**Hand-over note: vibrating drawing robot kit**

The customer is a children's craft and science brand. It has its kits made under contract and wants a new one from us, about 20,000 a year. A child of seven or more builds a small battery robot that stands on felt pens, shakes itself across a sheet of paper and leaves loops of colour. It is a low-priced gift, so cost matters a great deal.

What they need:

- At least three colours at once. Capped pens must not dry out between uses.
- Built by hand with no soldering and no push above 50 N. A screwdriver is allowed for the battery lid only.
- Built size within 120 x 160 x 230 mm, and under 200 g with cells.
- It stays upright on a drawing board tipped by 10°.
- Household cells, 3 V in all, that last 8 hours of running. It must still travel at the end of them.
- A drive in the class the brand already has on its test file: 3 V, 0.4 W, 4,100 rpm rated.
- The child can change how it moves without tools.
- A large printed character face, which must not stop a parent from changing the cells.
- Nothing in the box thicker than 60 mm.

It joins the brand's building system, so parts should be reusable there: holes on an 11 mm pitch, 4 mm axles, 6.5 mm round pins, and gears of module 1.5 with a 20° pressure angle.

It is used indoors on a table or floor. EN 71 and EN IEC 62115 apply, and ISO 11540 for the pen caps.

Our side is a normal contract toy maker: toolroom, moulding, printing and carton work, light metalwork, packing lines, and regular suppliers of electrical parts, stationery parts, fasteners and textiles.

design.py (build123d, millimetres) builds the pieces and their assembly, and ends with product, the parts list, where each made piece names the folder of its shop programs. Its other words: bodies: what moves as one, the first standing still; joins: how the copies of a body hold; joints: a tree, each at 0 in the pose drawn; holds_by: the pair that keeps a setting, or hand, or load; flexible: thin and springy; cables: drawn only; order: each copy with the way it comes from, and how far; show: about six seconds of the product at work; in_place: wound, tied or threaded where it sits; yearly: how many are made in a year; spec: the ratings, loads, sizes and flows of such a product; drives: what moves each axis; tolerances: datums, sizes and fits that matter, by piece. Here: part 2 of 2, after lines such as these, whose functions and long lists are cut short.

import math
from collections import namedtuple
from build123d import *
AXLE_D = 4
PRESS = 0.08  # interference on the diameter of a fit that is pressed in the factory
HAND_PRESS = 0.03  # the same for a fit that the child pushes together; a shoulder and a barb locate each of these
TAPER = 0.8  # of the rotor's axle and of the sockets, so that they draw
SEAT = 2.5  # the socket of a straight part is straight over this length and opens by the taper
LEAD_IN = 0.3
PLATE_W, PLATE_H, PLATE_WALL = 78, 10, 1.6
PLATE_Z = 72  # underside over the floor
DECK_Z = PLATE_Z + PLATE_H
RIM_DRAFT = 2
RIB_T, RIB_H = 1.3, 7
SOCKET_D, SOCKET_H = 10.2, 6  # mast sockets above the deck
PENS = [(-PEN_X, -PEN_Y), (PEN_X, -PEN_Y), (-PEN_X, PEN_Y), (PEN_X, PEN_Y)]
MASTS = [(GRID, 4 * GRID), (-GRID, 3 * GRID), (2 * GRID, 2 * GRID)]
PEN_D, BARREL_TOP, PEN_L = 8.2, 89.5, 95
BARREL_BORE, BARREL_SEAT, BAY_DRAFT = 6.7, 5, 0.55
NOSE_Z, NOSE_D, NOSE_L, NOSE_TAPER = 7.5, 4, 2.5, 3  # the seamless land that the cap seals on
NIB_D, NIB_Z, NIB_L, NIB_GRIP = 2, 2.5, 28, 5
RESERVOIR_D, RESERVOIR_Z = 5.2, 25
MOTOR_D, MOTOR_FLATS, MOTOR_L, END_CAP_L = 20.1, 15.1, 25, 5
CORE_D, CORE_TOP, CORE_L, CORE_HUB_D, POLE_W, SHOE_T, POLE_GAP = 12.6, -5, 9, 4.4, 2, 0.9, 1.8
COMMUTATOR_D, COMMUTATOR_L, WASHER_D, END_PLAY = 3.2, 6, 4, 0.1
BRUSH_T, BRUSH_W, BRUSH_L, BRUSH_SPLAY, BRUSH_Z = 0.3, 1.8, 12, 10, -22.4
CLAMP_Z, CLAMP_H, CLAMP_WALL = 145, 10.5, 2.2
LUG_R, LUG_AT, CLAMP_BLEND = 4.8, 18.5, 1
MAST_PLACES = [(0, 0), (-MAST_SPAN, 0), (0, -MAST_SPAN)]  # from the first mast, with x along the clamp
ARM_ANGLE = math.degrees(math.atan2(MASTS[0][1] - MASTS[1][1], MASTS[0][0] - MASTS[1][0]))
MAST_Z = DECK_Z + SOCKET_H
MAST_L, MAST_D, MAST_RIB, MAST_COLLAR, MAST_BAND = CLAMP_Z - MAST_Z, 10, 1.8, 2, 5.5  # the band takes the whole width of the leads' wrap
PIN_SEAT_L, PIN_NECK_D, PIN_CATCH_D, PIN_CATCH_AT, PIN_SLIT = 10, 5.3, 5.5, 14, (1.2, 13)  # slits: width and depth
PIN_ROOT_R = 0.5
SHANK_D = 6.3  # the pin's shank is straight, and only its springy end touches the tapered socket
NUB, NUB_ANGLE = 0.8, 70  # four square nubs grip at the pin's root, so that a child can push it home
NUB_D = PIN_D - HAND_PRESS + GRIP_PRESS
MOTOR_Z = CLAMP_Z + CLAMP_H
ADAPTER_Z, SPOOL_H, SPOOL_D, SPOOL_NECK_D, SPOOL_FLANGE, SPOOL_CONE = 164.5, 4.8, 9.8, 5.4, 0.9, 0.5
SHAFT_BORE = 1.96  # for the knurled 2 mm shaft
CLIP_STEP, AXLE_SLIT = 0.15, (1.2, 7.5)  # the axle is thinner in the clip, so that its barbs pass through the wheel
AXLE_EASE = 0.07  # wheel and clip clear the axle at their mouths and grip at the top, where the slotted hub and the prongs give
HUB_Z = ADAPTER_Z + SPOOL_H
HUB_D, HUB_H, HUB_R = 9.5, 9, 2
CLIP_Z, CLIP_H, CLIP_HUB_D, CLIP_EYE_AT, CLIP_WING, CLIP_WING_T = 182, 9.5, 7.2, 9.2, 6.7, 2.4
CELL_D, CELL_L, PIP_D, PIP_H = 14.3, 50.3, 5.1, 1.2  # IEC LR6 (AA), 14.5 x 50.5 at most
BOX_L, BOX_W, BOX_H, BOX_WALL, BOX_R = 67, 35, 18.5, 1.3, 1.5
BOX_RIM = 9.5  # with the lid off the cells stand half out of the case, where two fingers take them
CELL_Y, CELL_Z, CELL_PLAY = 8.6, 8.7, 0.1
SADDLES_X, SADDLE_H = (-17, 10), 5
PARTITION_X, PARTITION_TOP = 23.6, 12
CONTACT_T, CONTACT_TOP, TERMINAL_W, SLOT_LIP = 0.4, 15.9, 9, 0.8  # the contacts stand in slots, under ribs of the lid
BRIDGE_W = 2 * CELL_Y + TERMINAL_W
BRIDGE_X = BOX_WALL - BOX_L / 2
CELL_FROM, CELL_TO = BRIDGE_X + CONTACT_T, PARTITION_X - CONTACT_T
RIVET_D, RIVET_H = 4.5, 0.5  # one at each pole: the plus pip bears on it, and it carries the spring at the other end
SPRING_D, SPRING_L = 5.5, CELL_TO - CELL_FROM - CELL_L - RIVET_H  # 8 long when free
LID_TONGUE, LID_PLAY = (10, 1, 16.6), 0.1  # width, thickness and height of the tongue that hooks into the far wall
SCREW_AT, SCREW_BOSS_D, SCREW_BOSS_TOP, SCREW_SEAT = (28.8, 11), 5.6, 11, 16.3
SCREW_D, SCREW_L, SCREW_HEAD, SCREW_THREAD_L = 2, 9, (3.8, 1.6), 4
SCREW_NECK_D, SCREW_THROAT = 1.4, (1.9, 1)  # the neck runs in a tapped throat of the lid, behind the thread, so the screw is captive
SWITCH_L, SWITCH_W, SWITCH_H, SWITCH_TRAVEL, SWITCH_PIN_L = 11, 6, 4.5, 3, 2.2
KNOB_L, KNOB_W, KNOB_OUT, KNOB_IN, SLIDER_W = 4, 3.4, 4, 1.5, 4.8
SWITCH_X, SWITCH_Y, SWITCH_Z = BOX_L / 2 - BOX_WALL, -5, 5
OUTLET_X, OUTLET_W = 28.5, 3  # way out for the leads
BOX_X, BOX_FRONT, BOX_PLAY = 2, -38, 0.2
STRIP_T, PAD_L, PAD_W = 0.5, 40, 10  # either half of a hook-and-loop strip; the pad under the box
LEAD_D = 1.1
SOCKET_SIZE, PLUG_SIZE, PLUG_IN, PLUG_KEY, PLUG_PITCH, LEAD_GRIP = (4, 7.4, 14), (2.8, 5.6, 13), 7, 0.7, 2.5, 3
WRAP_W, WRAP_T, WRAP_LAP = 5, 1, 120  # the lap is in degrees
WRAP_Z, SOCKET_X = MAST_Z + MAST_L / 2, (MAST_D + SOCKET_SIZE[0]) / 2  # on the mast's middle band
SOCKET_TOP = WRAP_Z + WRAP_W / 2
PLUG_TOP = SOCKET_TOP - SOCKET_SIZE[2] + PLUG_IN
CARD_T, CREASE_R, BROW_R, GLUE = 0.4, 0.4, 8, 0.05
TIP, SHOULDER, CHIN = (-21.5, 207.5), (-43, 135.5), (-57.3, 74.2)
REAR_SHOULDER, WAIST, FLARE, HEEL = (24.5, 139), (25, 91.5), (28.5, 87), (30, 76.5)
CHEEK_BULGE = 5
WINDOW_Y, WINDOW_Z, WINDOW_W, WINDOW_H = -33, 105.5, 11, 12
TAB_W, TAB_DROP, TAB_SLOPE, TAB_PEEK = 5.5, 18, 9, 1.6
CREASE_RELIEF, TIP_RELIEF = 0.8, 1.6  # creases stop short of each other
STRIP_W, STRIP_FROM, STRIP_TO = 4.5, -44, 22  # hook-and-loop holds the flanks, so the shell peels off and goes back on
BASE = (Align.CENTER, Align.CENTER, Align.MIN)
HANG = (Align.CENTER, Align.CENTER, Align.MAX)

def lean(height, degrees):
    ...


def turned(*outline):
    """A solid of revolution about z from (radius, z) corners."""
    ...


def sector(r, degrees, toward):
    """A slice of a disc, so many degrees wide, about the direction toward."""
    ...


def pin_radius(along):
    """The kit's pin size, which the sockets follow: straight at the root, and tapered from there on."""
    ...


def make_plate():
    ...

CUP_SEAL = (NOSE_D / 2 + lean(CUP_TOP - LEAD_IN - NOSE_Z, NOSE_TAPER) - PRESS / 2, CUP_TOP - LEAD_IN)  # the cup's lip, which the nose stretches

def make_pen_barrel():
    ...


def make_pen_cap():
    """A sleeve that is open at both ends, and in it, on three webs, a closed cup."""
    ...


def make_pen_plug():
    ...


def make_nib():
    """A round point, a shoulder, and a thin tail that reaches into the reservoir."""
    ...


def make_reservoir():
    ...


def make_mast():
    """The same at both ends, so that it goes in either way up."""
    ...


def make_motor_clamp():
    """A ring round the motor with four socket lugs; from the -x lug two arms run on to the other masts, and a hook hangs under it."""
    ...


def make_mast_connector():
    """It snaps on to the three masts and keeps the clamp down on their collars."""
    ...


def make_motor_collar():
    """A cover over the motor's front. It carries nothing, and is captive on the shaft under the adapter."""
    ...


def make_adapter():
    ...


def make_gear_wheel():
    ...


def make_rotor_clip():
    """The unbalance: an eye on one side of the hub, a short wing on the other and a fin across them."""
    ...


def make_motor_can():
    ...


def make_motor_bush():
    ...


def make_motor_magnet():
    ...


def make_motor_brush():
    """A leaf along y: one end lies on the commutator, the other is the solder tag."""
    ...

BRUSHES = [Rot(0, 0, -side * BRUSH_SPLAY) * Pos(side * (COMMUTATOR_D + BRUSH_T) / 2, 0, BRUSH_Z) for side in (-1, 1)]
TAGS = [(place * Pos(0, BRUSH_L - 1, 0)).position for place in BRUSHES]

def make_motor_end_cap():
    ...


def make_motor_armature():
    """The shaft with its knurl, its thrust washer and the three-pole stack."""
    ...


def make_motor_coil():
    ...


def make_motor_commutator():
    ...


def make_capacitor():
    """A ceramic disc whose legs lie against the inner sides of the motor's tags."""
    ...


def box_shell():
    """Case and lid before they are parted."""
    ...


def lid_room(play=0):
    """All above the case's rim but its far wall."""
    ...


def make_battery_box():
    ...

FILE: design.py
def make_battery_lid():
    """Drawn where it lies on the case. Its tongue hooks into the far wall, and the captive screw holds the near end."""
    (tongue_w, tongue_t, tongue_z), (throat_d, throat_l), (head_d, _) = LID_TONGUE, SCREW_THROAT, SCREW_HEAD
    with BuildPart() as lid:
        add(box_shell())
        add(lid_room(LID_PLAY), mode=Mode.INTERSECT)
        with Locations((BRIDGE_X, 0, tongue_z)):
            Box(2 * BOX_WALL, tongue_w, tongue_t)
        with Locations(*[(x, 0, CELL_Z + CELL_D / 2 + 2 * CELL_PLAY) for x in (BRIDGE_X + LID_PLAY + RIB_T / 2, *SADDLES_X, CELL_TO)]):  # ribs keep cells and contacts down
            Box(RIB_T, BRIDGE_W, BOX_WALL + 0.5, align=BASE)
        with Locations((*SCREW_AT, SCREW_BOSS_TOP)):
            Cylinder(SCREW_BOSS_D / 2, BOX_H - SCREW_BOSS_TOP, align=BASE)
            Cylinder(SCREW_D / 2 + 0.2, SCREW_SEAT - throat_l - SCREW_BOSS_TOP, align=BASE, mode=Mode.SUBTRACT)  # the thread draws back into this room
        with Locations((*SCREW_AT, BOX_H)):
            CounterBoreHole(throat_d / 2, head_d / 2 + 0.2, BOX_H - SCREW_SEAT)
    return lid.part


def contact(width, rivets):
    """A plate from x = 0 on, which stands on the case's floor."""
    with BuildPart() as plate:
        Box(CONTACT_T, width, CONTACT_TOP - BOX_WALL, align=(Align.MIN, Align.CENTER, Align.MIN))
        with Locations(*[(x, y, CELL_Z - BOX_WALL) for x, y in rivets]):
            Cylinder(RIVET_D / 2, RIVET_H, rotation=(0, 90, 0))
    return plate.part


def make_terminal_contact():
    return contact(TERMINAL_W, [(-RIVET_H / 2, 0)])


def make_bridge_contact():
    return contact(BRIDGE_W, [(CONTACT_T + RIVET_H / 2, y) for y in (-CELL_Y, CELL_Y)])


def make_cell_spring():
    with BuildPart() as spring:
        Cylinder(SPRING_D / 2, SPRING_L, align=BASE)
        Hole(RIVET_D / 2)
    return spring.part


def make_cell():
    with BuildPart() as cell:
        Cylinder(CELL_D / 2, CELL_L - PIP_H, align=BASE)
        chamfer(cell.edges().filter_by(GeomType.CIRCLE), 0.4)
        Cylinder(PIP_D / 2, CELL_L, align=BASE)
    return cell.part


def make_switch_body():
    """Its front lies on z = 0, and the knob slides along x."""
    with BuildPart() as body:
        Box(SWITCH_L, SWITCH_W, SWITCH_H, align=HANG)
        Box(KNOB_L + SWITCH_TRAVEL, SLIDER_W + 0.1, KNOB_IN, align=HANG, mode=Mode.SUBTRACT)
        with Locations(*[(k * SWITCH_TRAVEL, 0, -SWITCH_H) for k in (-1, 0, 1)]):
            Box(0.8, 0.4, SWITCH_PIN_L, align=HANG)
    return body.part


def make_switch_knob():
    with BuildPart() as knob:
        with Locations((0, 0, -KNOB_IN)):
            Box(KNOB_L, KNOB_W, KNOB_IN + KNOB_OUT, align=BASE)
            Box(KNOB_L, SLIDER_W, KNOB_IN - LID_PLAY, align=BASE)
        with Locations(*[(x * KNOB_L / 4, 0, KNOB_OUT) for x in (-1, 0, 1)]):
            Box(0.4, KNOB_W, 0.6, mode=Mode.SUBTRACT)
    return knob.part


def make_lid_screw():
    r, neck, (head_d, head_h) = SCREW_D / 2, SCREW_NECK_D / 2, SCREW_HEAD
    shoulder = SCREW_THREAD_L - SCREW_L
    with BuildPart() as screw:
        add(turned((0, -SCREW_L), (r - LEAD_IN, -SCREW_L), (r, LEAD_IN - SCREW_L), (r, shoulder), (neck, shoulder), (neck, 0), (head_d / 2, 0), (head_d / 2, head_h), (0, head_h)))
        fillet(screw.edges().sort_by(Axis.Z)[-1], head_h / 2)
        with Locations((0, 0, head_h)):
            with PolarLocations(0, 2, angular_range=180):
                Box(2, 0.5, 1, align=HANG, mode=Mode.SUBTRACT)
    return screw.part


def plug_outline(play=0):
    """Two cut corners let the plug in one way only."""
    with BuildSketch() as outline:
        Rectangle(PLUG_SIZE[0] + 2 * play, PLUG_SIZE[1] + 2 * play)
        chamfer(outline.vertices().group_by(Axis.X)[-1], PLUG_KEY)
    return outline.sketch


def make_lead_socket():
    """It hangs from z = 0, where the motor's leads go in."""
    with BuildPart() as housing:
        Box(*SOCKET_SIZE, align=HANG)
        extrude(Plane.XY.offset(-SOCKET_SIZE[2]) * plug_outline(0.05), PLUG_IN, mode=Mode.SUBTRACT)
        with GridLocations(0, PLUG_PITCH, 1, 2):
            Hole(LEAD_D / 2 + 0.1, LEAD_GRIP)
    return housing.part


def make_lead_plug():
    """It hangs from z = 0; the battery box's leads go in from below."""
    with BuildPart() as housing:
        extrude(plug_outline(), -PLUG_SIZE[2])
        with Locations((0, 0, -PLUG_SIZE[2])), GridLocations(0, PLUG_PITCH, 1, 2):
            Hole(LEAD_D / 2 + 0.1, LEAD_GRIP)
    return housing.part


def make_lead_wrap():
    """A hook-and-loop band, wound round the mast's middle band and the socket and closed on its own back."""
    r, (depth, width, _) = MAST_D / 2, SOCKET_SIZE
    corner = Vector(r + depth, width / 2)
    tangent = Vector(r, 0).rotate(Axis.Z, math.degrees(math.atan2(corner.Y, corner.X) + math.acos(r / corner.length)))
    with BuildPart() as strap:
        with BuildSketch(mode=Mode.PRIVATE) as bundle:
            with BuildLine():
                Polyline(tangent, corner, (corner.X, -corner.Y), (tangent.X, -tangent.Y))
                ThreePointArc((tangent.X, -tangent.Y), (-r, 0), tangent)
            make_face()
        with BuildSketch():
            add(bundle.sketch)
            offset(amount=WRAP_T)
            add(sector(r + 2 * WRAP_T, WRAP_LAP, 180))
            add(bundle.sketch, mode=Mode.SUBTRACT)
        extrude(amount=WRAP_W / 2, both=True)
    return strap.part


def make_strip():
    """The hooks or the loops of a flank's strip."""
    with BuildPart() as strip:
        Box(STRIP_T, STRIP_TO - STRIP_FROM, STRIP_W, align=(Align.MIN, Align.CENTER, Align.MAX))
    return strip.part


def make_pad():
    """The hooks or the loops of the pad under the battery box."""
    with BuildPart() as pad:
        Box(PAD_L, PAD_W, STRIP_T, align=BASE)
    return pad.part


Crease = namedtuple("Crease", "axis angle radius first second")  # first, second: the lines where it leaves its two panels


def crease(a, b, first, second, radius, short_a, short_b):
    """The fold between two panels with these outward normals, which meet along a to b."""
    along = (b - a).normalized()
    sunk = (first + second) * (radius / (1 + first.dot(second)))
    ends = (a + along * short_a - sunk, b - along * short_b - sunk)
    return Crease(Axis(ends[0], first.cross(second)), first.get_angle(second), radius, [p + first * radius for p in ends], [p + second * radius for p in ends])


def on_flank(y, z, inward=0):
    """A point of the right flank, which leans like the plate's rim."""
    return Vector(PLATE_W / 2 + 2 * STRIP_T - inward - lean(z - PLATE_Z, RIM_DRAFT), y, z)


def shell_panels():
    """The shell's right half: each panel as its face on the inner skin, its outward normal, the panel it hangs on and the crease between."""
    tip, shoulder, rear, chin = Vector(0, *TIP), on_flank(*SHOULDER), on_flank(*REAR_SHOULDER), on_flank(*CHIN)
    middle = lambda p: Vector(0, p.Y, p.Z)
    face_out = Vector(1, 0, 0).cross(tip - shoulder).normalized()
    chest_out = Vector(1, 0, 0).cross(shoulder - chin).normalized()
    cheek_out = (rear - shoulder).cross(tip - shoulder).normalized()
    flank_out = Vector(1, 0, lean(1, RIM_DRAFT)).normalized()
    down = (chin - shoulder).normalized()
    inside = Vector(-CARD_T - GLUE, 0, 0)
    hip = crease(tip, shoulder, face_out, cheek_out, CREASE_R, TIP_RELIEF, CREASE_RELIEF)
    brow = crease(middle(shoulder), shoulder, face_out, chest_out, BROW_R, 0, CREASE_RELIEF)
    eave = crease(shoulder, rear, cheek_out, flank_out, CREASE_R, CREASE_RELIEF, 0)
    corner = crease(shoulder + inside, chin + inside, chest_out, flank_out, CREASE_R, TAB_DROP, 0)
    back, clear = Vector(0, 1, 0), Vector(0, GLUE, 0)
    bulge = (hip.second[0] + eave.first[1]) / 2 + (tip - rear).cross(cheek_out).normalized() * CHEEK_BULGE
    below = shoulder + down * CREASE_RELIEF
    notch = shoulder + down * (TAB_DROP - 2 * CREASE_RELIEF)

    def panel(*corners):
        return Face(Wire.make_polygon(corners))

    cheek = Face(Wire([*Wire.make_polygon([*hip.second, *eave.first], close=False).edges(), Edge.make_three_point_arc(eave.first[1], bulge, hip.second[0])]))
    return {
        "face": (panel(middle(hip.first[0]), *hip.first, *brow.first[::-1]), face_out, None, None),
        "cheek": (cheek, cheek_out, "face", hip),
        "chest": (panel(*brow.second, below, notch, *corner.first, middle(corner.first[1])), chest_out, "face", brow),
        "flank": (panel(*eave.second, *[on_flank(*p) for p in (WAIST, FLARE, HEEL)], chin + clear, below + clear), flank_out, "cheek", eave),
        "tab": (panel(*corner.second, corner.second[1] + back * TAB_W + down * TAB_PEEK, corner.second[0] + back * TAB_W + down * TAB_SLOPE), flank_out, "chest", corner),
    }


def shell_window():
    return Face(Wire.make_polygon([on_flank(WINDOW_Y + i * WINDOW_W / 2, WINDOW_Z + j * WINDOW_H / 2) for i, j in ((-1, -1), (1, -1), (1, 1), (-1, 1))]))


def make_shell():
    """One net of card: three triangles folded along the hips, a wall under each, and two tabs glued behind the flanks."""
    panels = shell_panels()
    with BuildPart() as shell:
        for face, out, parent, fold in panels.values():
            extrude(face, CARD_T, dir=out)
            if fold:
                a, b = fold.first
                skin = panels[parent][1] * CARD_T
                revolve(Face(Wire.make_polygon([a, b, b + skin, a + skin])), fold.axis, fold.angle)
        mirror(about=Plane.YZ)
        extrude(Pos(-CARD_T, 0, 0) * shell_window(), 3 * CARD_T, dir=(1, 0, 0), mode=Mode.SUBTRACT)
    return shell.part


# Where the groups stand
ARM = Pos(*MASTS[0], 0) * Rot(0, 0, ARM_ANGLE) * Pos(LUG_AT, 0, 0)  # on the floor under the motor's shaft, x along the clamp
MOTOR = ARM * Pos(0, 0, MOTOR_Z)
BOX = Pos(BOX_X, BOX_FRONT, DECK_Z + 2 * STRIP_T + BOX_W / 2) * Rot(-90, 0, 0)  # on edge, its switch behind the window
STRIPS = [Pos(0, (STRIP_FROM + STRIP_TO) / 2) * Rot(0, 0, turn) * Pos(on_flank(0, DECK_Z, 2 * STRIP_T)) * Rot(0, -RIM_DRAFT, 0) for turn in (0, 180)]
PAD = Pos(BOX_X, BOX_FRONT + BOX_H / 2, DECK_Z)
SWITCH = BOX * Pos(SWITCH_X, SWITCH_Y, SWITCH_Z) * Rot(0, 90, 0) * Rot(0, 0, 90)
CORE_Z = CORE_TOP - CORE_L / 2
COLOURS = {"Red": "#c4141c", "Blue": "#3440b8", "Green": "#38a030", "Magenta": "#ac2064"}

if __name__ == "__main__":
    barrel, cap, plug, nib, reservoir = make_pen_barrel(), make_pen_cap(), make_pen_plug(), make_nib(), make_reservoir()
    mast, strip, pad, cell, spring, terminal = make_mast(), make_strip(), make_pad(), make_cell(), make_cell_spring(), make_terminal_contact()
    magnet, brush, coil = make_motor_magnet(), make_motor_brush(), make_motor_coil()
    assembly = Compound(children=[
        Pos(0, 0, PLATE_Z) * make_plate(),  # Plate-1
        Pos(*PENS[0]) * barrel,  # Red pen barrel-1
        Pos(*PENS[1]) * barrel,  # Blue pen barrel-1
        Pos(*PENS[2]) * barrel,  # Green pen barrel-1
        Pos(*PENS[3]) * barrel,  # Magenta pen barrel-1
        *[Pos(x, y) * cap for x, y in PENS],  # Pen cap
        *[Pos(x, y, BARREL_TOP) * plug for x, y in PENS],  # Pen plug
        *[Pos(x, y, NIB_Z) * nib for x, y in PENS],  # Nib
        *[Pos(x, y, RESERVOIR_Z) * reservoir for x, y in PENS],  # Ink reservoir
        *[Pos(x, y, MAST_Z + MAST_L / 2) * Rot(0, 0, ARM_ANGLE) * mast for x, y in MASTS],  # Mast
        ARM * Pos(0, 0, CLAMP_Z) * make_motor_clamp(),  # Motor clamp-1
        MOTOR * Pos(-LUG_AT, 0, 0) * make_mast_connector(),  # Mast connector-1
        MOTOR * make_motor_can(),  # Motor can-1
        MOTOR * make_motor_end_cap(),  # Motor end cap-1
        MOTOR * make_motor_bush(),  # Motor bush-1
        *[MOTOR * Pos(0, 0, CORE_Z) * Rot(0, 0, turn) * magnet for turn in (0, 180)],  # Motor magnet
        *[MOTOR * place * brush for place in BRUSHES],  # Motor brush
        MOTOR * make_motor_armature(),  # Motor armature-1
        *[MOTOR * Pos(0, 0, CORE_Z) * Rot(0, 0, turn) * coil for turn in (0, 120, 240)],  # Motor coil
        MOTOR * Pos(0, 0, 1 + END_PLAY - MOTOR_L) * make_motor_commutator(),  # Motor commutator-1
        MOTOR * Pos(0, TAGS[0].Y - 0.7, BRUSH_Z) * make_capacitor(),  # Capacitor-1
        MOTOR * make_motor_collar(),  # Motor collar-1
        ARM * Pos(0, 0, ADAPTER_Z) * make_adapter(),  # Shaft adapter-1
        ARM * Pos(0, 0, HUB_Z) * make_gear_wheel(),  # Gear wheel-1
        ARM * Pos(0, 0, CLIP_Z) * make_rotor_clip(),  # Rotor clip-1
        BOX * make_battery_box(),  # Battery box-1
        BOX * make_battery_lid(),  # Battery lid-1
        BOX * Pos(*SCREW_AT, SCREW_SEAT) * make_lid_screw(),  # Lid screw-1
        BOX * Pos(BRIDGE_X, 0, BOX_WALL) * make_bridge_contact(),  # Bridge contact-1
        *[BOX * Pos(CELL_TO, y, BOX_WALL) * terminal for y in (-CELL_Y, CELL_Y)],  # Terminal contact
        BOX * Pos(CELL_FROM, -CELL_Y, CELL_Z) * Rot(0, 90, 0) * spring,  # Cell spring-1
        BOX * Pos(CELL_TO, CELL_Y, CELL_Z) * Rot(0, -90, 0) * spring,  # Cell spring-2
        BOX * Pos(CELL_FROM + SPRING_L, -CELL_Y, CELL_Z) * Rot(0, 90, 0) * cell,  # Cell-1
        BOX * Pos(CELL_TO - SPRING_L, CELL_Y, CELL_Z) * Rot(0, -90, 0) * cell,  # Cell-2
        SWITCH * make_switch_body(),  # Switch body-1
        SWITCH * Pos(SWITCH_TRAVEL / 2, 0, 0) * make_switch_knob(),  # Switch knob-1
        PAD * pad,  # Hook pad-1
        PAD * Pos(0, 0, STRIP_T) * pad,  # Loop pad-1
        ARM * Pos(SOCKET_X - LUG_AT, 0, SOCKET_TOP) * make_lead_socket(),  # Lead socket-1
        ARM * Pos(SOCKET_X - LUG_AT, 0, PLUG_TOP) * make_lead_plug(),  # Lead plug-1
        ARM * Pos(-LUG_AT, 0, WRAP_Z) * make_lead_wrap(),  # Lead wrap-1
        *[place * strip for place in STRIPS],  # Hook strip
        *[place * Pos(STRIP_T, 0, 0) * strip for place in STRIPS],  # Loop strip
        Pos(0, 0, 0) * make_shell(),  # Shell-1
    ])


def in_box(x, y, z, way):
    return through(BOX, (x, y, z), way)


def by_motor(x, y, z, way):
    return through(ARM, (x, y, z), way)


def through(place, point, way):
    """A point of a lead and its direction there, from a group's coordinates."""
    at = (place * Pos(point)).position
    return ["frame", list(at), list(((place * Pos(Vector(point) + Vector(way))).position - at).normalized())]


def made(folder, material, finish, **more):
    return {"folder": folder, "material": material, "finish": finish, **more}


def motor_part(material, finish, grams):
    return {"bought": "brushed DC motor 130, 3 V, 5500 rpm, 0.5 A stall, knurled 15 mm shaft", "material": material, "finish": finish, "grams": grams}


def lid_thread(male, x, y, top, length):
    return [{"male": male, "d": SCREW_D, "pitch": 0.4, "from": [x, y, top], "to": [x, y, top - length]}]


def box_part(material, finish, grams, **more):
    return {"bought": "battery holder with lid and switch 2 x AA, 67 x 35 x 18.5, 3 V, for toys: captive lid screw, switch in the end, 0.5 A PTC fuse",
            "material": material, "finish": finish, "grams": grams, **more}


def hook_and_loop(size, grams):
    return {"bought": f"self-adhesive hook-and-loop tape {size}, 1 mm when closed", "material": "nylon fabric", "finish": "white fabric", "grams": grams}


def fit(size, d, z, x=0, y=0):
    """A round seat of a piece, with the band that its mould is tuned to."""
    return {"at": [x, y, z], "d": round(d, 3), "size": size}


def mast_fits(places, mouth, way):
    """The straight mouth and the taper of each mast's socket."""
    return [fit(BORE, 2 * pin_radius(along) - HAND_PRESS, mouth + way * along, x, y) for x, y in places for along in (NUB_AT, (SEAT + CLAMP_H) / 2)]


def axle_d(z):
    return AXLE_D + 2 * lean(HUB_Z + HUB_H - z, TAPER)


BORE, PIN, FINE_BORE, WIDE_BORE = "JS11", "js11", [-0.035, 0.035], [-0.07, 0.07]
NUB_AT = PIN_ROOT_R + NUB / 2
LEAD_CONNECTOR = {"bought": "keyed wire-to-wire connector, 2 pins, 2.5 mm pitch, 3 A, plug and socket", "material": "pa66", "finish": "red plastic", "grams": 0.3}
HOLDER = ["Battery box-1", "Bridge contact-1", "Terminal contact-1", "Terminal contact-2", "Cell spring-1", "Cell spring-2", "Switch body-1", "Switch knob-1"]
TOWER = [f"Mast-{k}" for k in range(1, len(MASTS) + 1)]
BARRELS = [f"{colour} pen barrel-1" for colour in COLOURS]
STATOR = ["Motor can-1", "Motor end cap-1", "Motor bush-1", "Motor magnet-1", "Motor magnet-2", "Motor brush-1", "Motor brush-2"]
ARMATURE = ["Motor armature-1", "Motor coil-1", "Motor coil-2", "Motor coil-3", "Motor commutator-1"]
UP, DOWN, BACK, FRONT = [0, 0, 1], [0, 0, -1], [0, 1, 0], [0, -1, 0]
TAG_X, TAG_Z = PARTITION_X + LEAD_D / 2, (PARTITION_TOP + CONTACT_TOP) / 2
PIN_X = SWITCH_X - SWITCH_H - SWITCH_PIN_L + 0.6
PLUG_X, PLUG_END, POLE = SOCKET_X - LUG_AT, PLUG_TOP - PLUG_SIZE[2], PLUG_PITCH / 2
OUTLET_Z, BESIDE = BOX_RIM - LEAD_D / 2 - 0.2, LEAD_D / 2 + 0.1

product = {
    "name": "Bot, a vibrating drawing robot toy",
    "yearly": 20000,
    "pieces": {
        "Plate": made("plate", "PVC", "#f2c83c plastic"),
        **{f"{colour} pen barrel": made("pen_barrel", "PP", f"{code} plastic") for colour, code in COLOURS.items()},
        "Pen cap": made("pen_cap", "PP", "white plastic"),
        "Pen plug": made("pen_plug", "PP", "white plastic"),
        "Nib": {"bought": "bonded polyester fibre nib 2 x 28, with a shoulder and a 1.3 tail", "material": "polyester", "finish": "dark grey plastic", "grams": 0.1},
        "Ink reservoir": {"bought": "wrapped fibre ink reservoir 5.2 x 59.5, filled", "material": "felt", "finish": "white felt", "grams": 1.1},
        "Mast": made("mast", "ABS", "#efe6d2 plastic"),
        "Motor clamp": made("motor_clamp", "ABS", "#ecc93e plastic"),
        "Mast connector": made("mast_connector", "ABS", "#14302c plastic"),
        "Motor can": motor_part("steel", "zinc steel", 5.3),
        "Motor end cap": motor_part("PA6", "black plastic", 1),
        "Motor bush": motor_part("sintered bronze", "bronze", 0.2),
        "Motor magnet": motor_part("ferrite", "dark grey paint", 2.4),
        "Motor brush": motor_part("phosphor bronze", "copper", 0.05),
        "Motor armature": motor_part("steel", "steel", 4),
        "Motor coil": motor_part("copper", "copper", 0.5),
        "Motor commutator": motor_part("copper", "copper", 0.1),
        "Capacitor": {"bought": "ceramic disc capacitor 100 nF 50 V, for suppression", "material": "ceramic, tinned copper leads", "finish": "#c8843c paint", "grams": 0.1},
        "Motor collar": made("motor_collar", "ABS", "#24603a plastic"),
        "Shaft adapter": made("shaft_adapter", "PA6", "#e6dfc4 plastic"),
        "Gear wheel": made("gear_wheel", "PP", "#7cf0b8 plastic"),
        "Rotor clip": made("rotor_clip", "ABS", "#ecc93e plastic"),
        "Battery box": box_part("ABS", "black plastic", 7, threads=lid_thread(False, *SCREW_AT, SCREW_BOSS_TOP, SCREW_THREAD_L + 1)),
        "Battery lid": box_part("ABS", "black plastic", 5.2, threads=lid_thread(False, *SCREW_AT, SCREW_SEAT, SCREW_THROAT[1])),
        "Lid screw": box_part("steel", "zinc steel", 0.3, threads=lid_thread(True, 0, 0, SCREW_THREAD_L - SCREW_L, SCREW_THREAD_L)),
        "Bridge contact": box_part("steel", "nickel", 1.1),
        "Terminal contact": box_part("steel", "nickel", 0.4),
        "Cell spring": box_part("spring steel", "nickel", 0.1),
        "Switch body": box_part("zinc steel", "blackened steel", 0.7),
        "Switch knob": box_part("pom", "#303030 plastic", 0.1),
        "Cell": {"bought": "CELL AA", "grams": 23},
        "Hook pad": hook_and_loop(f"{PAD_W} x {PAD_L}", 0.1),
        "Loop pad": hook_and_loop(f"{PAD_W} x {PAD_L}", 0.1),
        "Lead socket": LEAD_CONNECTOR,
        "Lead plug": LEAD_CONNECTOR,
        "Lead wrap": {"bought": f"hook-and-loop cable tie {WRAP_W} x 60, a band with hooks on one side and loops on the other", "material": "nylon fabric", "finish": "white fabric", "grams": 0.2, "flexible": True},
        "Hook strip": hook_and_loop(f"{STRIP_W} x {STRIP_TO - STRIP_FROM}", 0.07),
        "Loop strip": hook_and_loop(f"{STRIP_W} x {STRIP_TO - STRIP_FROM}", 0.07),
        "Shell": made("shell", "card", "#5cc4d0 paint"),  # the colour is printed on the sheet before it is cut
    },
    "bodies": {
        "frame": ["Plate-1"],
        "rotor": [*ARMATURE, "Shaft adapter-1", "Gear wheel-1", "Rotor clip-1"],
        "knob": ["Switch knob-1"],
    },
    "joins": [
        *[[barrel, other, "press"] for k, barrel in enumerate(BARRELS, 1) for other in ("Plate-1", f"Nib-{k}")],
        *[[other, barrel, "snap"] for k, barrel in enumerate(BARRELS, 1) for other in (f"Pen cap-{k}", f"Pen plug-{k}")],
        *[[barrel, "Plate-1", "snap"] for barrel in BARRELS],
        *[[mast, other, "press"] for mast in TOWER for other in ("Plate-1", "Motor clamp-1")],
        *[pair for mast in TOWER for pair in ([mast, "Plate-1", "snap"], ["Mast connector-1", mast, "snap"])],
        ["Motor can-1", "Motor clamp-1", "press"],
        ["Motor can-1", "Motor clamp-1", "snap"],  # the hook rides down the can and clicks under the motor's end cap
        ["Motor can-1", "Motor collar-1", "press"],
        *[["Capacitor-1", f"Motor brush-{k}", "solder"] for k in (1, 2)],
        *[["Shaft adapter-1", other, "press"] for other in ("Motor armature-1", "Gear wheel-1", "Rotor clip-1")],
        *[[other, "Shaft adapter-1", "snap"] for other in ("Gear wheel-1", "Rotor clip-1")],
        ["Hook pad-1", "Plate-1", "glue"],
        ["Loop pad-1", "Battery box-1", "glue"],
        *[["Lead wrap-1", other, "tie"] for other in ("Mast-1", "Lead socket-1")],
        # The shell's two corner tabs are also glued to its own flanks
        *[pair for k in (1, 2) for pair in ([f"Hook strip-{k}", "Plate-1", "glue"], [f"Loop strip-{k}", "Shell-1", "glue"])],
    ],
    "joints": [
        {"name": "rotor", "type": "hinge", "on": "frame", "moves": "rotor", "at": list(MOTOR.position), "axis": UP},
        {"name": "switch", "type": "slide", "on": "frame", "moves": "knob", "at": list(SWITCH.position), "axis": UP, "range": [0, SWITCH_TRAVEL],
         "holds_by": ["Switch knob-1", "Switch body-1"]},
    ],
    # Direct drive, with the motor's own figures at 3 V. The fuse and the cells take some 0.15 V, so the rotor settles near 3,550 rpm.
    "drives": [{"joint": "rotor", "by": ["Motor can-1", "Motor armature-1"], "rated": 0.00053, "peak": 0.0021, "speed": 4100 * 6, "brake": False}],
    # One rail: 3 V from two AA cells in series, about 0.18 A running and under 0.5 A with the motor stalled; 28 AWG leads bear 1.4 A.
    # Cell 1 plus - terminal contact 1 - red link - slide switch (0.5 A; it is the stop) - white lead - keyed plug (3 A) - motor - plug -
    # black lead - terminal contact 2 - spring - cell 2 - bridge contact - spring - cell 1 minus. 100 nF lies across the motor's tags.
    # The box's own fuse, in the black lead, bears a stall and trips if the leads are shorted; it is not drawn
    "cables": [
        {"d": LEAD_D, "finish": "red plastic", "through": [
            in_box(TAG_X, -CELL_Y, TAG_Z, (1, 0.3, -0.3)),
            in_box(PIN_X, SWITCH_Y, SWITCH_Z + 0.2, (0, 0.1, -1))]},
        {"d": LEAD_D, "finish": "#d8d8e8 plastic", "through": [
            in_box(PIN_X, SWITCH_Y - SWITCH_TRAVEL, SWITCH_Z + 0.2, (0, -1, 0.4)),
            in_box(OUTLET_X - BESIDE, 2 - BOX_W / 2, OUTLET_Z, (0, -1, 0)),
            in_box(OUTLET_X - BESIDE, -1 - BOX_W / 2, OUTLET_Z, (0, -1, 0)),
            ["frame", [30, -16, 125], [0, 1, -0.2]],
            ["frame", [31.5, 18, 100], [-0.1, 1, -0.5]],
            by_motor(PLUG_X + 1.5, -5, PLUG_END - 9, (-0.3, 1, 0)),
            by_motor(PLUG_X, POLE, PLUG_END - 1, UP),
            by_motor(PLUG_X, POLE, PLUG_END + LEAD_GRIP, UP)]},
        {"d": LEAD_D, "finish": "black plastic", "through": [
            in_box(TAG_X, CELL_Y - 3, TAG_Z, (0.6, -1, 0)),
            in_box(30, SWITCH_Y, 12, (0, -1, -0.3)),
            in_box(OUTLET_X + BESIDE, 2 - BOX_W / 2, OUTLET_Z, (0, -1, 0)),
            in_box(OUTLET_X + BESIDE, -1 - BOX_W / 2, OUTLET_Z, (0, -1, 0)),
            ["frame", [32, -16, 125], [0, 1, -0.2]],
            ["frame", [33, 18, 102], [-0.1, 1, -0.5]],
            by_motor(PLUG_X + 1.5, -6.5, PLUG_END - 6.5, (-0.3, 1, 0)),
            by_motor(PLUG_X, -POLE, PLUG_END - 1, UP),
            by_motor(PLUG_X, -POLE, PLUG_END + LEAD_GRIP, UP)]},
        {"d": LEAD_D, "finish": "#d8d8e8 plastic", "through": [
            by_motor(PLUG_X, POLE, SOCKET_TOP - LEAD_GRIP, UP),
            by_motor(PLUG_X, POLE, SOCKET_TOP + 0.5, UP),
            by_motor(-12, 7, 129, (0, 0.5, 1)),
            by_motor(-13, 10, 148, (0.1, 0.3, 1)),
            by_motor(-6.5, 15, 159.3, (1, 0.6, 0)),
            by_motor(-0.8, LUG_AT, MOTOR_Z - 1, DOWN),
            by_motor(-0.8, LUG_AT, CLAMP_Z - 1, DOWN),
            by_motor(TAGS[0].X, TAGS[0].Y, MOTOR_Z + BRUSH_Z, (0.2, -1, 0))]},
        {"d": LEAD_D, "finish": "black plastic", "through": [
            by_motor(PLUG_X, -POLE, SOCKET_TOP - LEAD_GRIP, UP),
            by_motor(PLUG_X, -POLE, SOCKET_TOP + 0.5, UP),
            by_motor(-12, -7, 129, (0, -0.5, 1)),
            by_motor(-12.3, -12, 146, (0, -0.25, 1)),
            by_motor(-12, -15.5, 156, (0.35, -0.7, 0.7)),
            by_motor(-2.5, -34, 166, (1, -0.7, 0.4)),
            by_motor(10, -33.5, 167.3, (1, 0.7, 0)),
            by_motor(18, -15, 166, (0.1, 1, -0.1)),
            by_motor(11, 12, 162, (-0.7, 1, -0.3)),
            by_motor(0.8, LUG_AT, MOTOR_Z - 1, DOWN),
            by_motor(0.8, LUG_AT, CLAMP_Z - 1, DOWN),
            by_motor(TAGS[1].X, TAGS[1].Y, MOTOR_Z + BRUSH_Z, (-0.2, -1, 0))]},
    ],
    # The pens and the drive come assembled from the factory. The motor comes with its leads; their crimped ends are threaded through
    # the clamp's lug and then clicked into the socket. The child solders nothing, and seats the masts' pins one after another.
    # To change the cells: peel off the shell, pull the plug, lift the box out of its buttresses and undo the lid's screw.
    "order": [
        {"put": ["Plate-1"]},
        *[step for k, barrel in enumerate(BARRELS, 1) for step in (
            {"group": f"pen {k}", "steps": [
                {"put": [barrel]},
                {"put": [f"Ink reservoir-{k}"], "from": UP, "travel": 70},
                {"put": [f"Pen plug-{k}"], "from": UP, "travel": 10},
                {"put": [f"Nib-{k}"], "from": DOWN, "travel": 30},
                {"put": [f"Pen cap-{k}"], "from": DOWN, "travel": 30}]},
            {"put": [f"@pen {k}"], "from": DOWN, "travel": 30})],
        {"put": TOWER, "from": UP, "travel": 20},
        {"group": "drive", "steps": [
            {"put": ["Motor clamp-1"]},
            {"group": "motor", "steps": [
                {"put": [*STATOR, *ARMATURE]},
                {"put": ["Capacitor-1"], "from": UP, "travel": 30}]},
            {"put": ["@motor"], "from": DOWN, "travel": 50},
            {"put": ["Motor collar-1"], "from": UP, "travel": 20},
            {"put": ["Shaft adapter-1"], "from": UP, "travel": 10}]},
        {"put": ["@drive"], "from": UP, "travel": 40},
        {"put": ["Mast connector-1"], "from": UP, "travel": 35},
        {"put": ["Gear wheel-1"], "from": UP, "travel": 30},
        {"put": ["Rotor clip-1"], "from": UP, "travel": 15},
        {"put": ["Hook pad-1", "Loop pad-1"], "from": UP, "travel": 25},
        {"group": "supply", "steps": [
            {"put": HOLDER},
            {"put": ["Cell-1", "Cell-2"], "from": BACK, "travel": 20},
            {"put": ["Battery lid-1"], "path": [[BOX_WALL + LID_PLAY, 0, 0], [0, 15, 0]]},
            {"put": ["Lid screw-1"], "from": BACK, "travel": 12}]},
        {"put": ["@supply"], "from": UP, "travel": 25},
        {"put": ["Lead socket-1", "Lead plug-1"], "from": [1, 0.5, 0], "travel": 10},
        {"put": ["Lead wrap-1"], "in_place": "tied"},
        {"put": ["Hook strip-1", "Loop strip-1"], "from": [1, 0, 0], "travel": 10},
        {"put": ["Hook strip-2", "Loop strip-2"], "from": [-1, 0, 0], "travel": 10},
        {"put": ["Shell-1"], "from": FRONT, "travel": 100},
    ],
    "show": [
        {"move": {"switch": SWITCH_TRAVEL}, "seconds": 0.6},
        {"move": {"rotor": 3600}, "seconds": 4.8, "steady": True},
        {"move": {"switch": 0}, "seconds": 0.6},
    ],
    # The push fits and the pens' seals are held evenly about their drawn sizes.
    "tolerances": {name: {"features": features} for name, features in {
        "Plate": mast_fits(MASTS, PLATE_H + SOCKET_H, -1),
        "Motor clamp": [*mast_fits([(x - LUG_AT, y) for x, y in MAST_PLACES], 0, 1), fit(WIDE_BORE, MOTOR_D - PRESS, CLAMP_H - SEAT)],
        "Mast": [fit(PIN, d, end * (MAST_L / 2 + along)) for end in (-1, 1) for d, along in ((NUB_D, NUB_AT), (SHANK_D, PIN_SEAT_L / 2))],
        "Shaft adapter": [fit(FINE_BORE, SHAFT_BORE, SPOOL_H / 2), fit(PIN, axle_d(HUB_Z + HUB_H / 2), SPOOL_H + HUB_H / 2),
                          fit(PIN, axle_d(CLIP_Z + CLIP_H / 2) - 2 * CLIP_STEP, CLIP_Z + CLIP_H / 2 - ADAPTER_Z)],
        "Gear wheel": [fit(BORE, axle_d(HUB_Z + HUB_H / 2) + AXLE_EASE - HAND_PRESS, HUB_H / 2)],
        "Rotor clip": [fit(BORE, axle_d(CLIP_Z + CLIP_H / 2) - 2 * CLIP_STEP + AXLE_EASE - HAND_PRESS, CLIP_H / 2)],
        **{f"{colour} pen barrel": [fit(PIN, PEN_D, DECK_Z - PLATE_H / 2), fit(PIN, 2 * CUP_SEAL[0] + PRESS, CUP_SEAL[1]),
                                    fit(FINE_BORE, NIB_D - PRESS, NOSE_Z + NIB_GRIP - 1), fit(BORE, BARREL_BORE, BARREL_TOP - LEAD_IN)] for colour in COLOURS},
        "Pen cap": [fit(BORE, 2 * CUP_SEAL[0], CUP_SEAL[1] - LEAD_IN)],
        "Pen plug": [fit(PIN, BARREL_BORE + PRESS, -LEAD_IN)],
    }.items()},
    "spec": {"grams": 145, "volts": 3, "watts": 0.4, "run_hours": 8, "rpm": 4100, "use": "toy"},
}
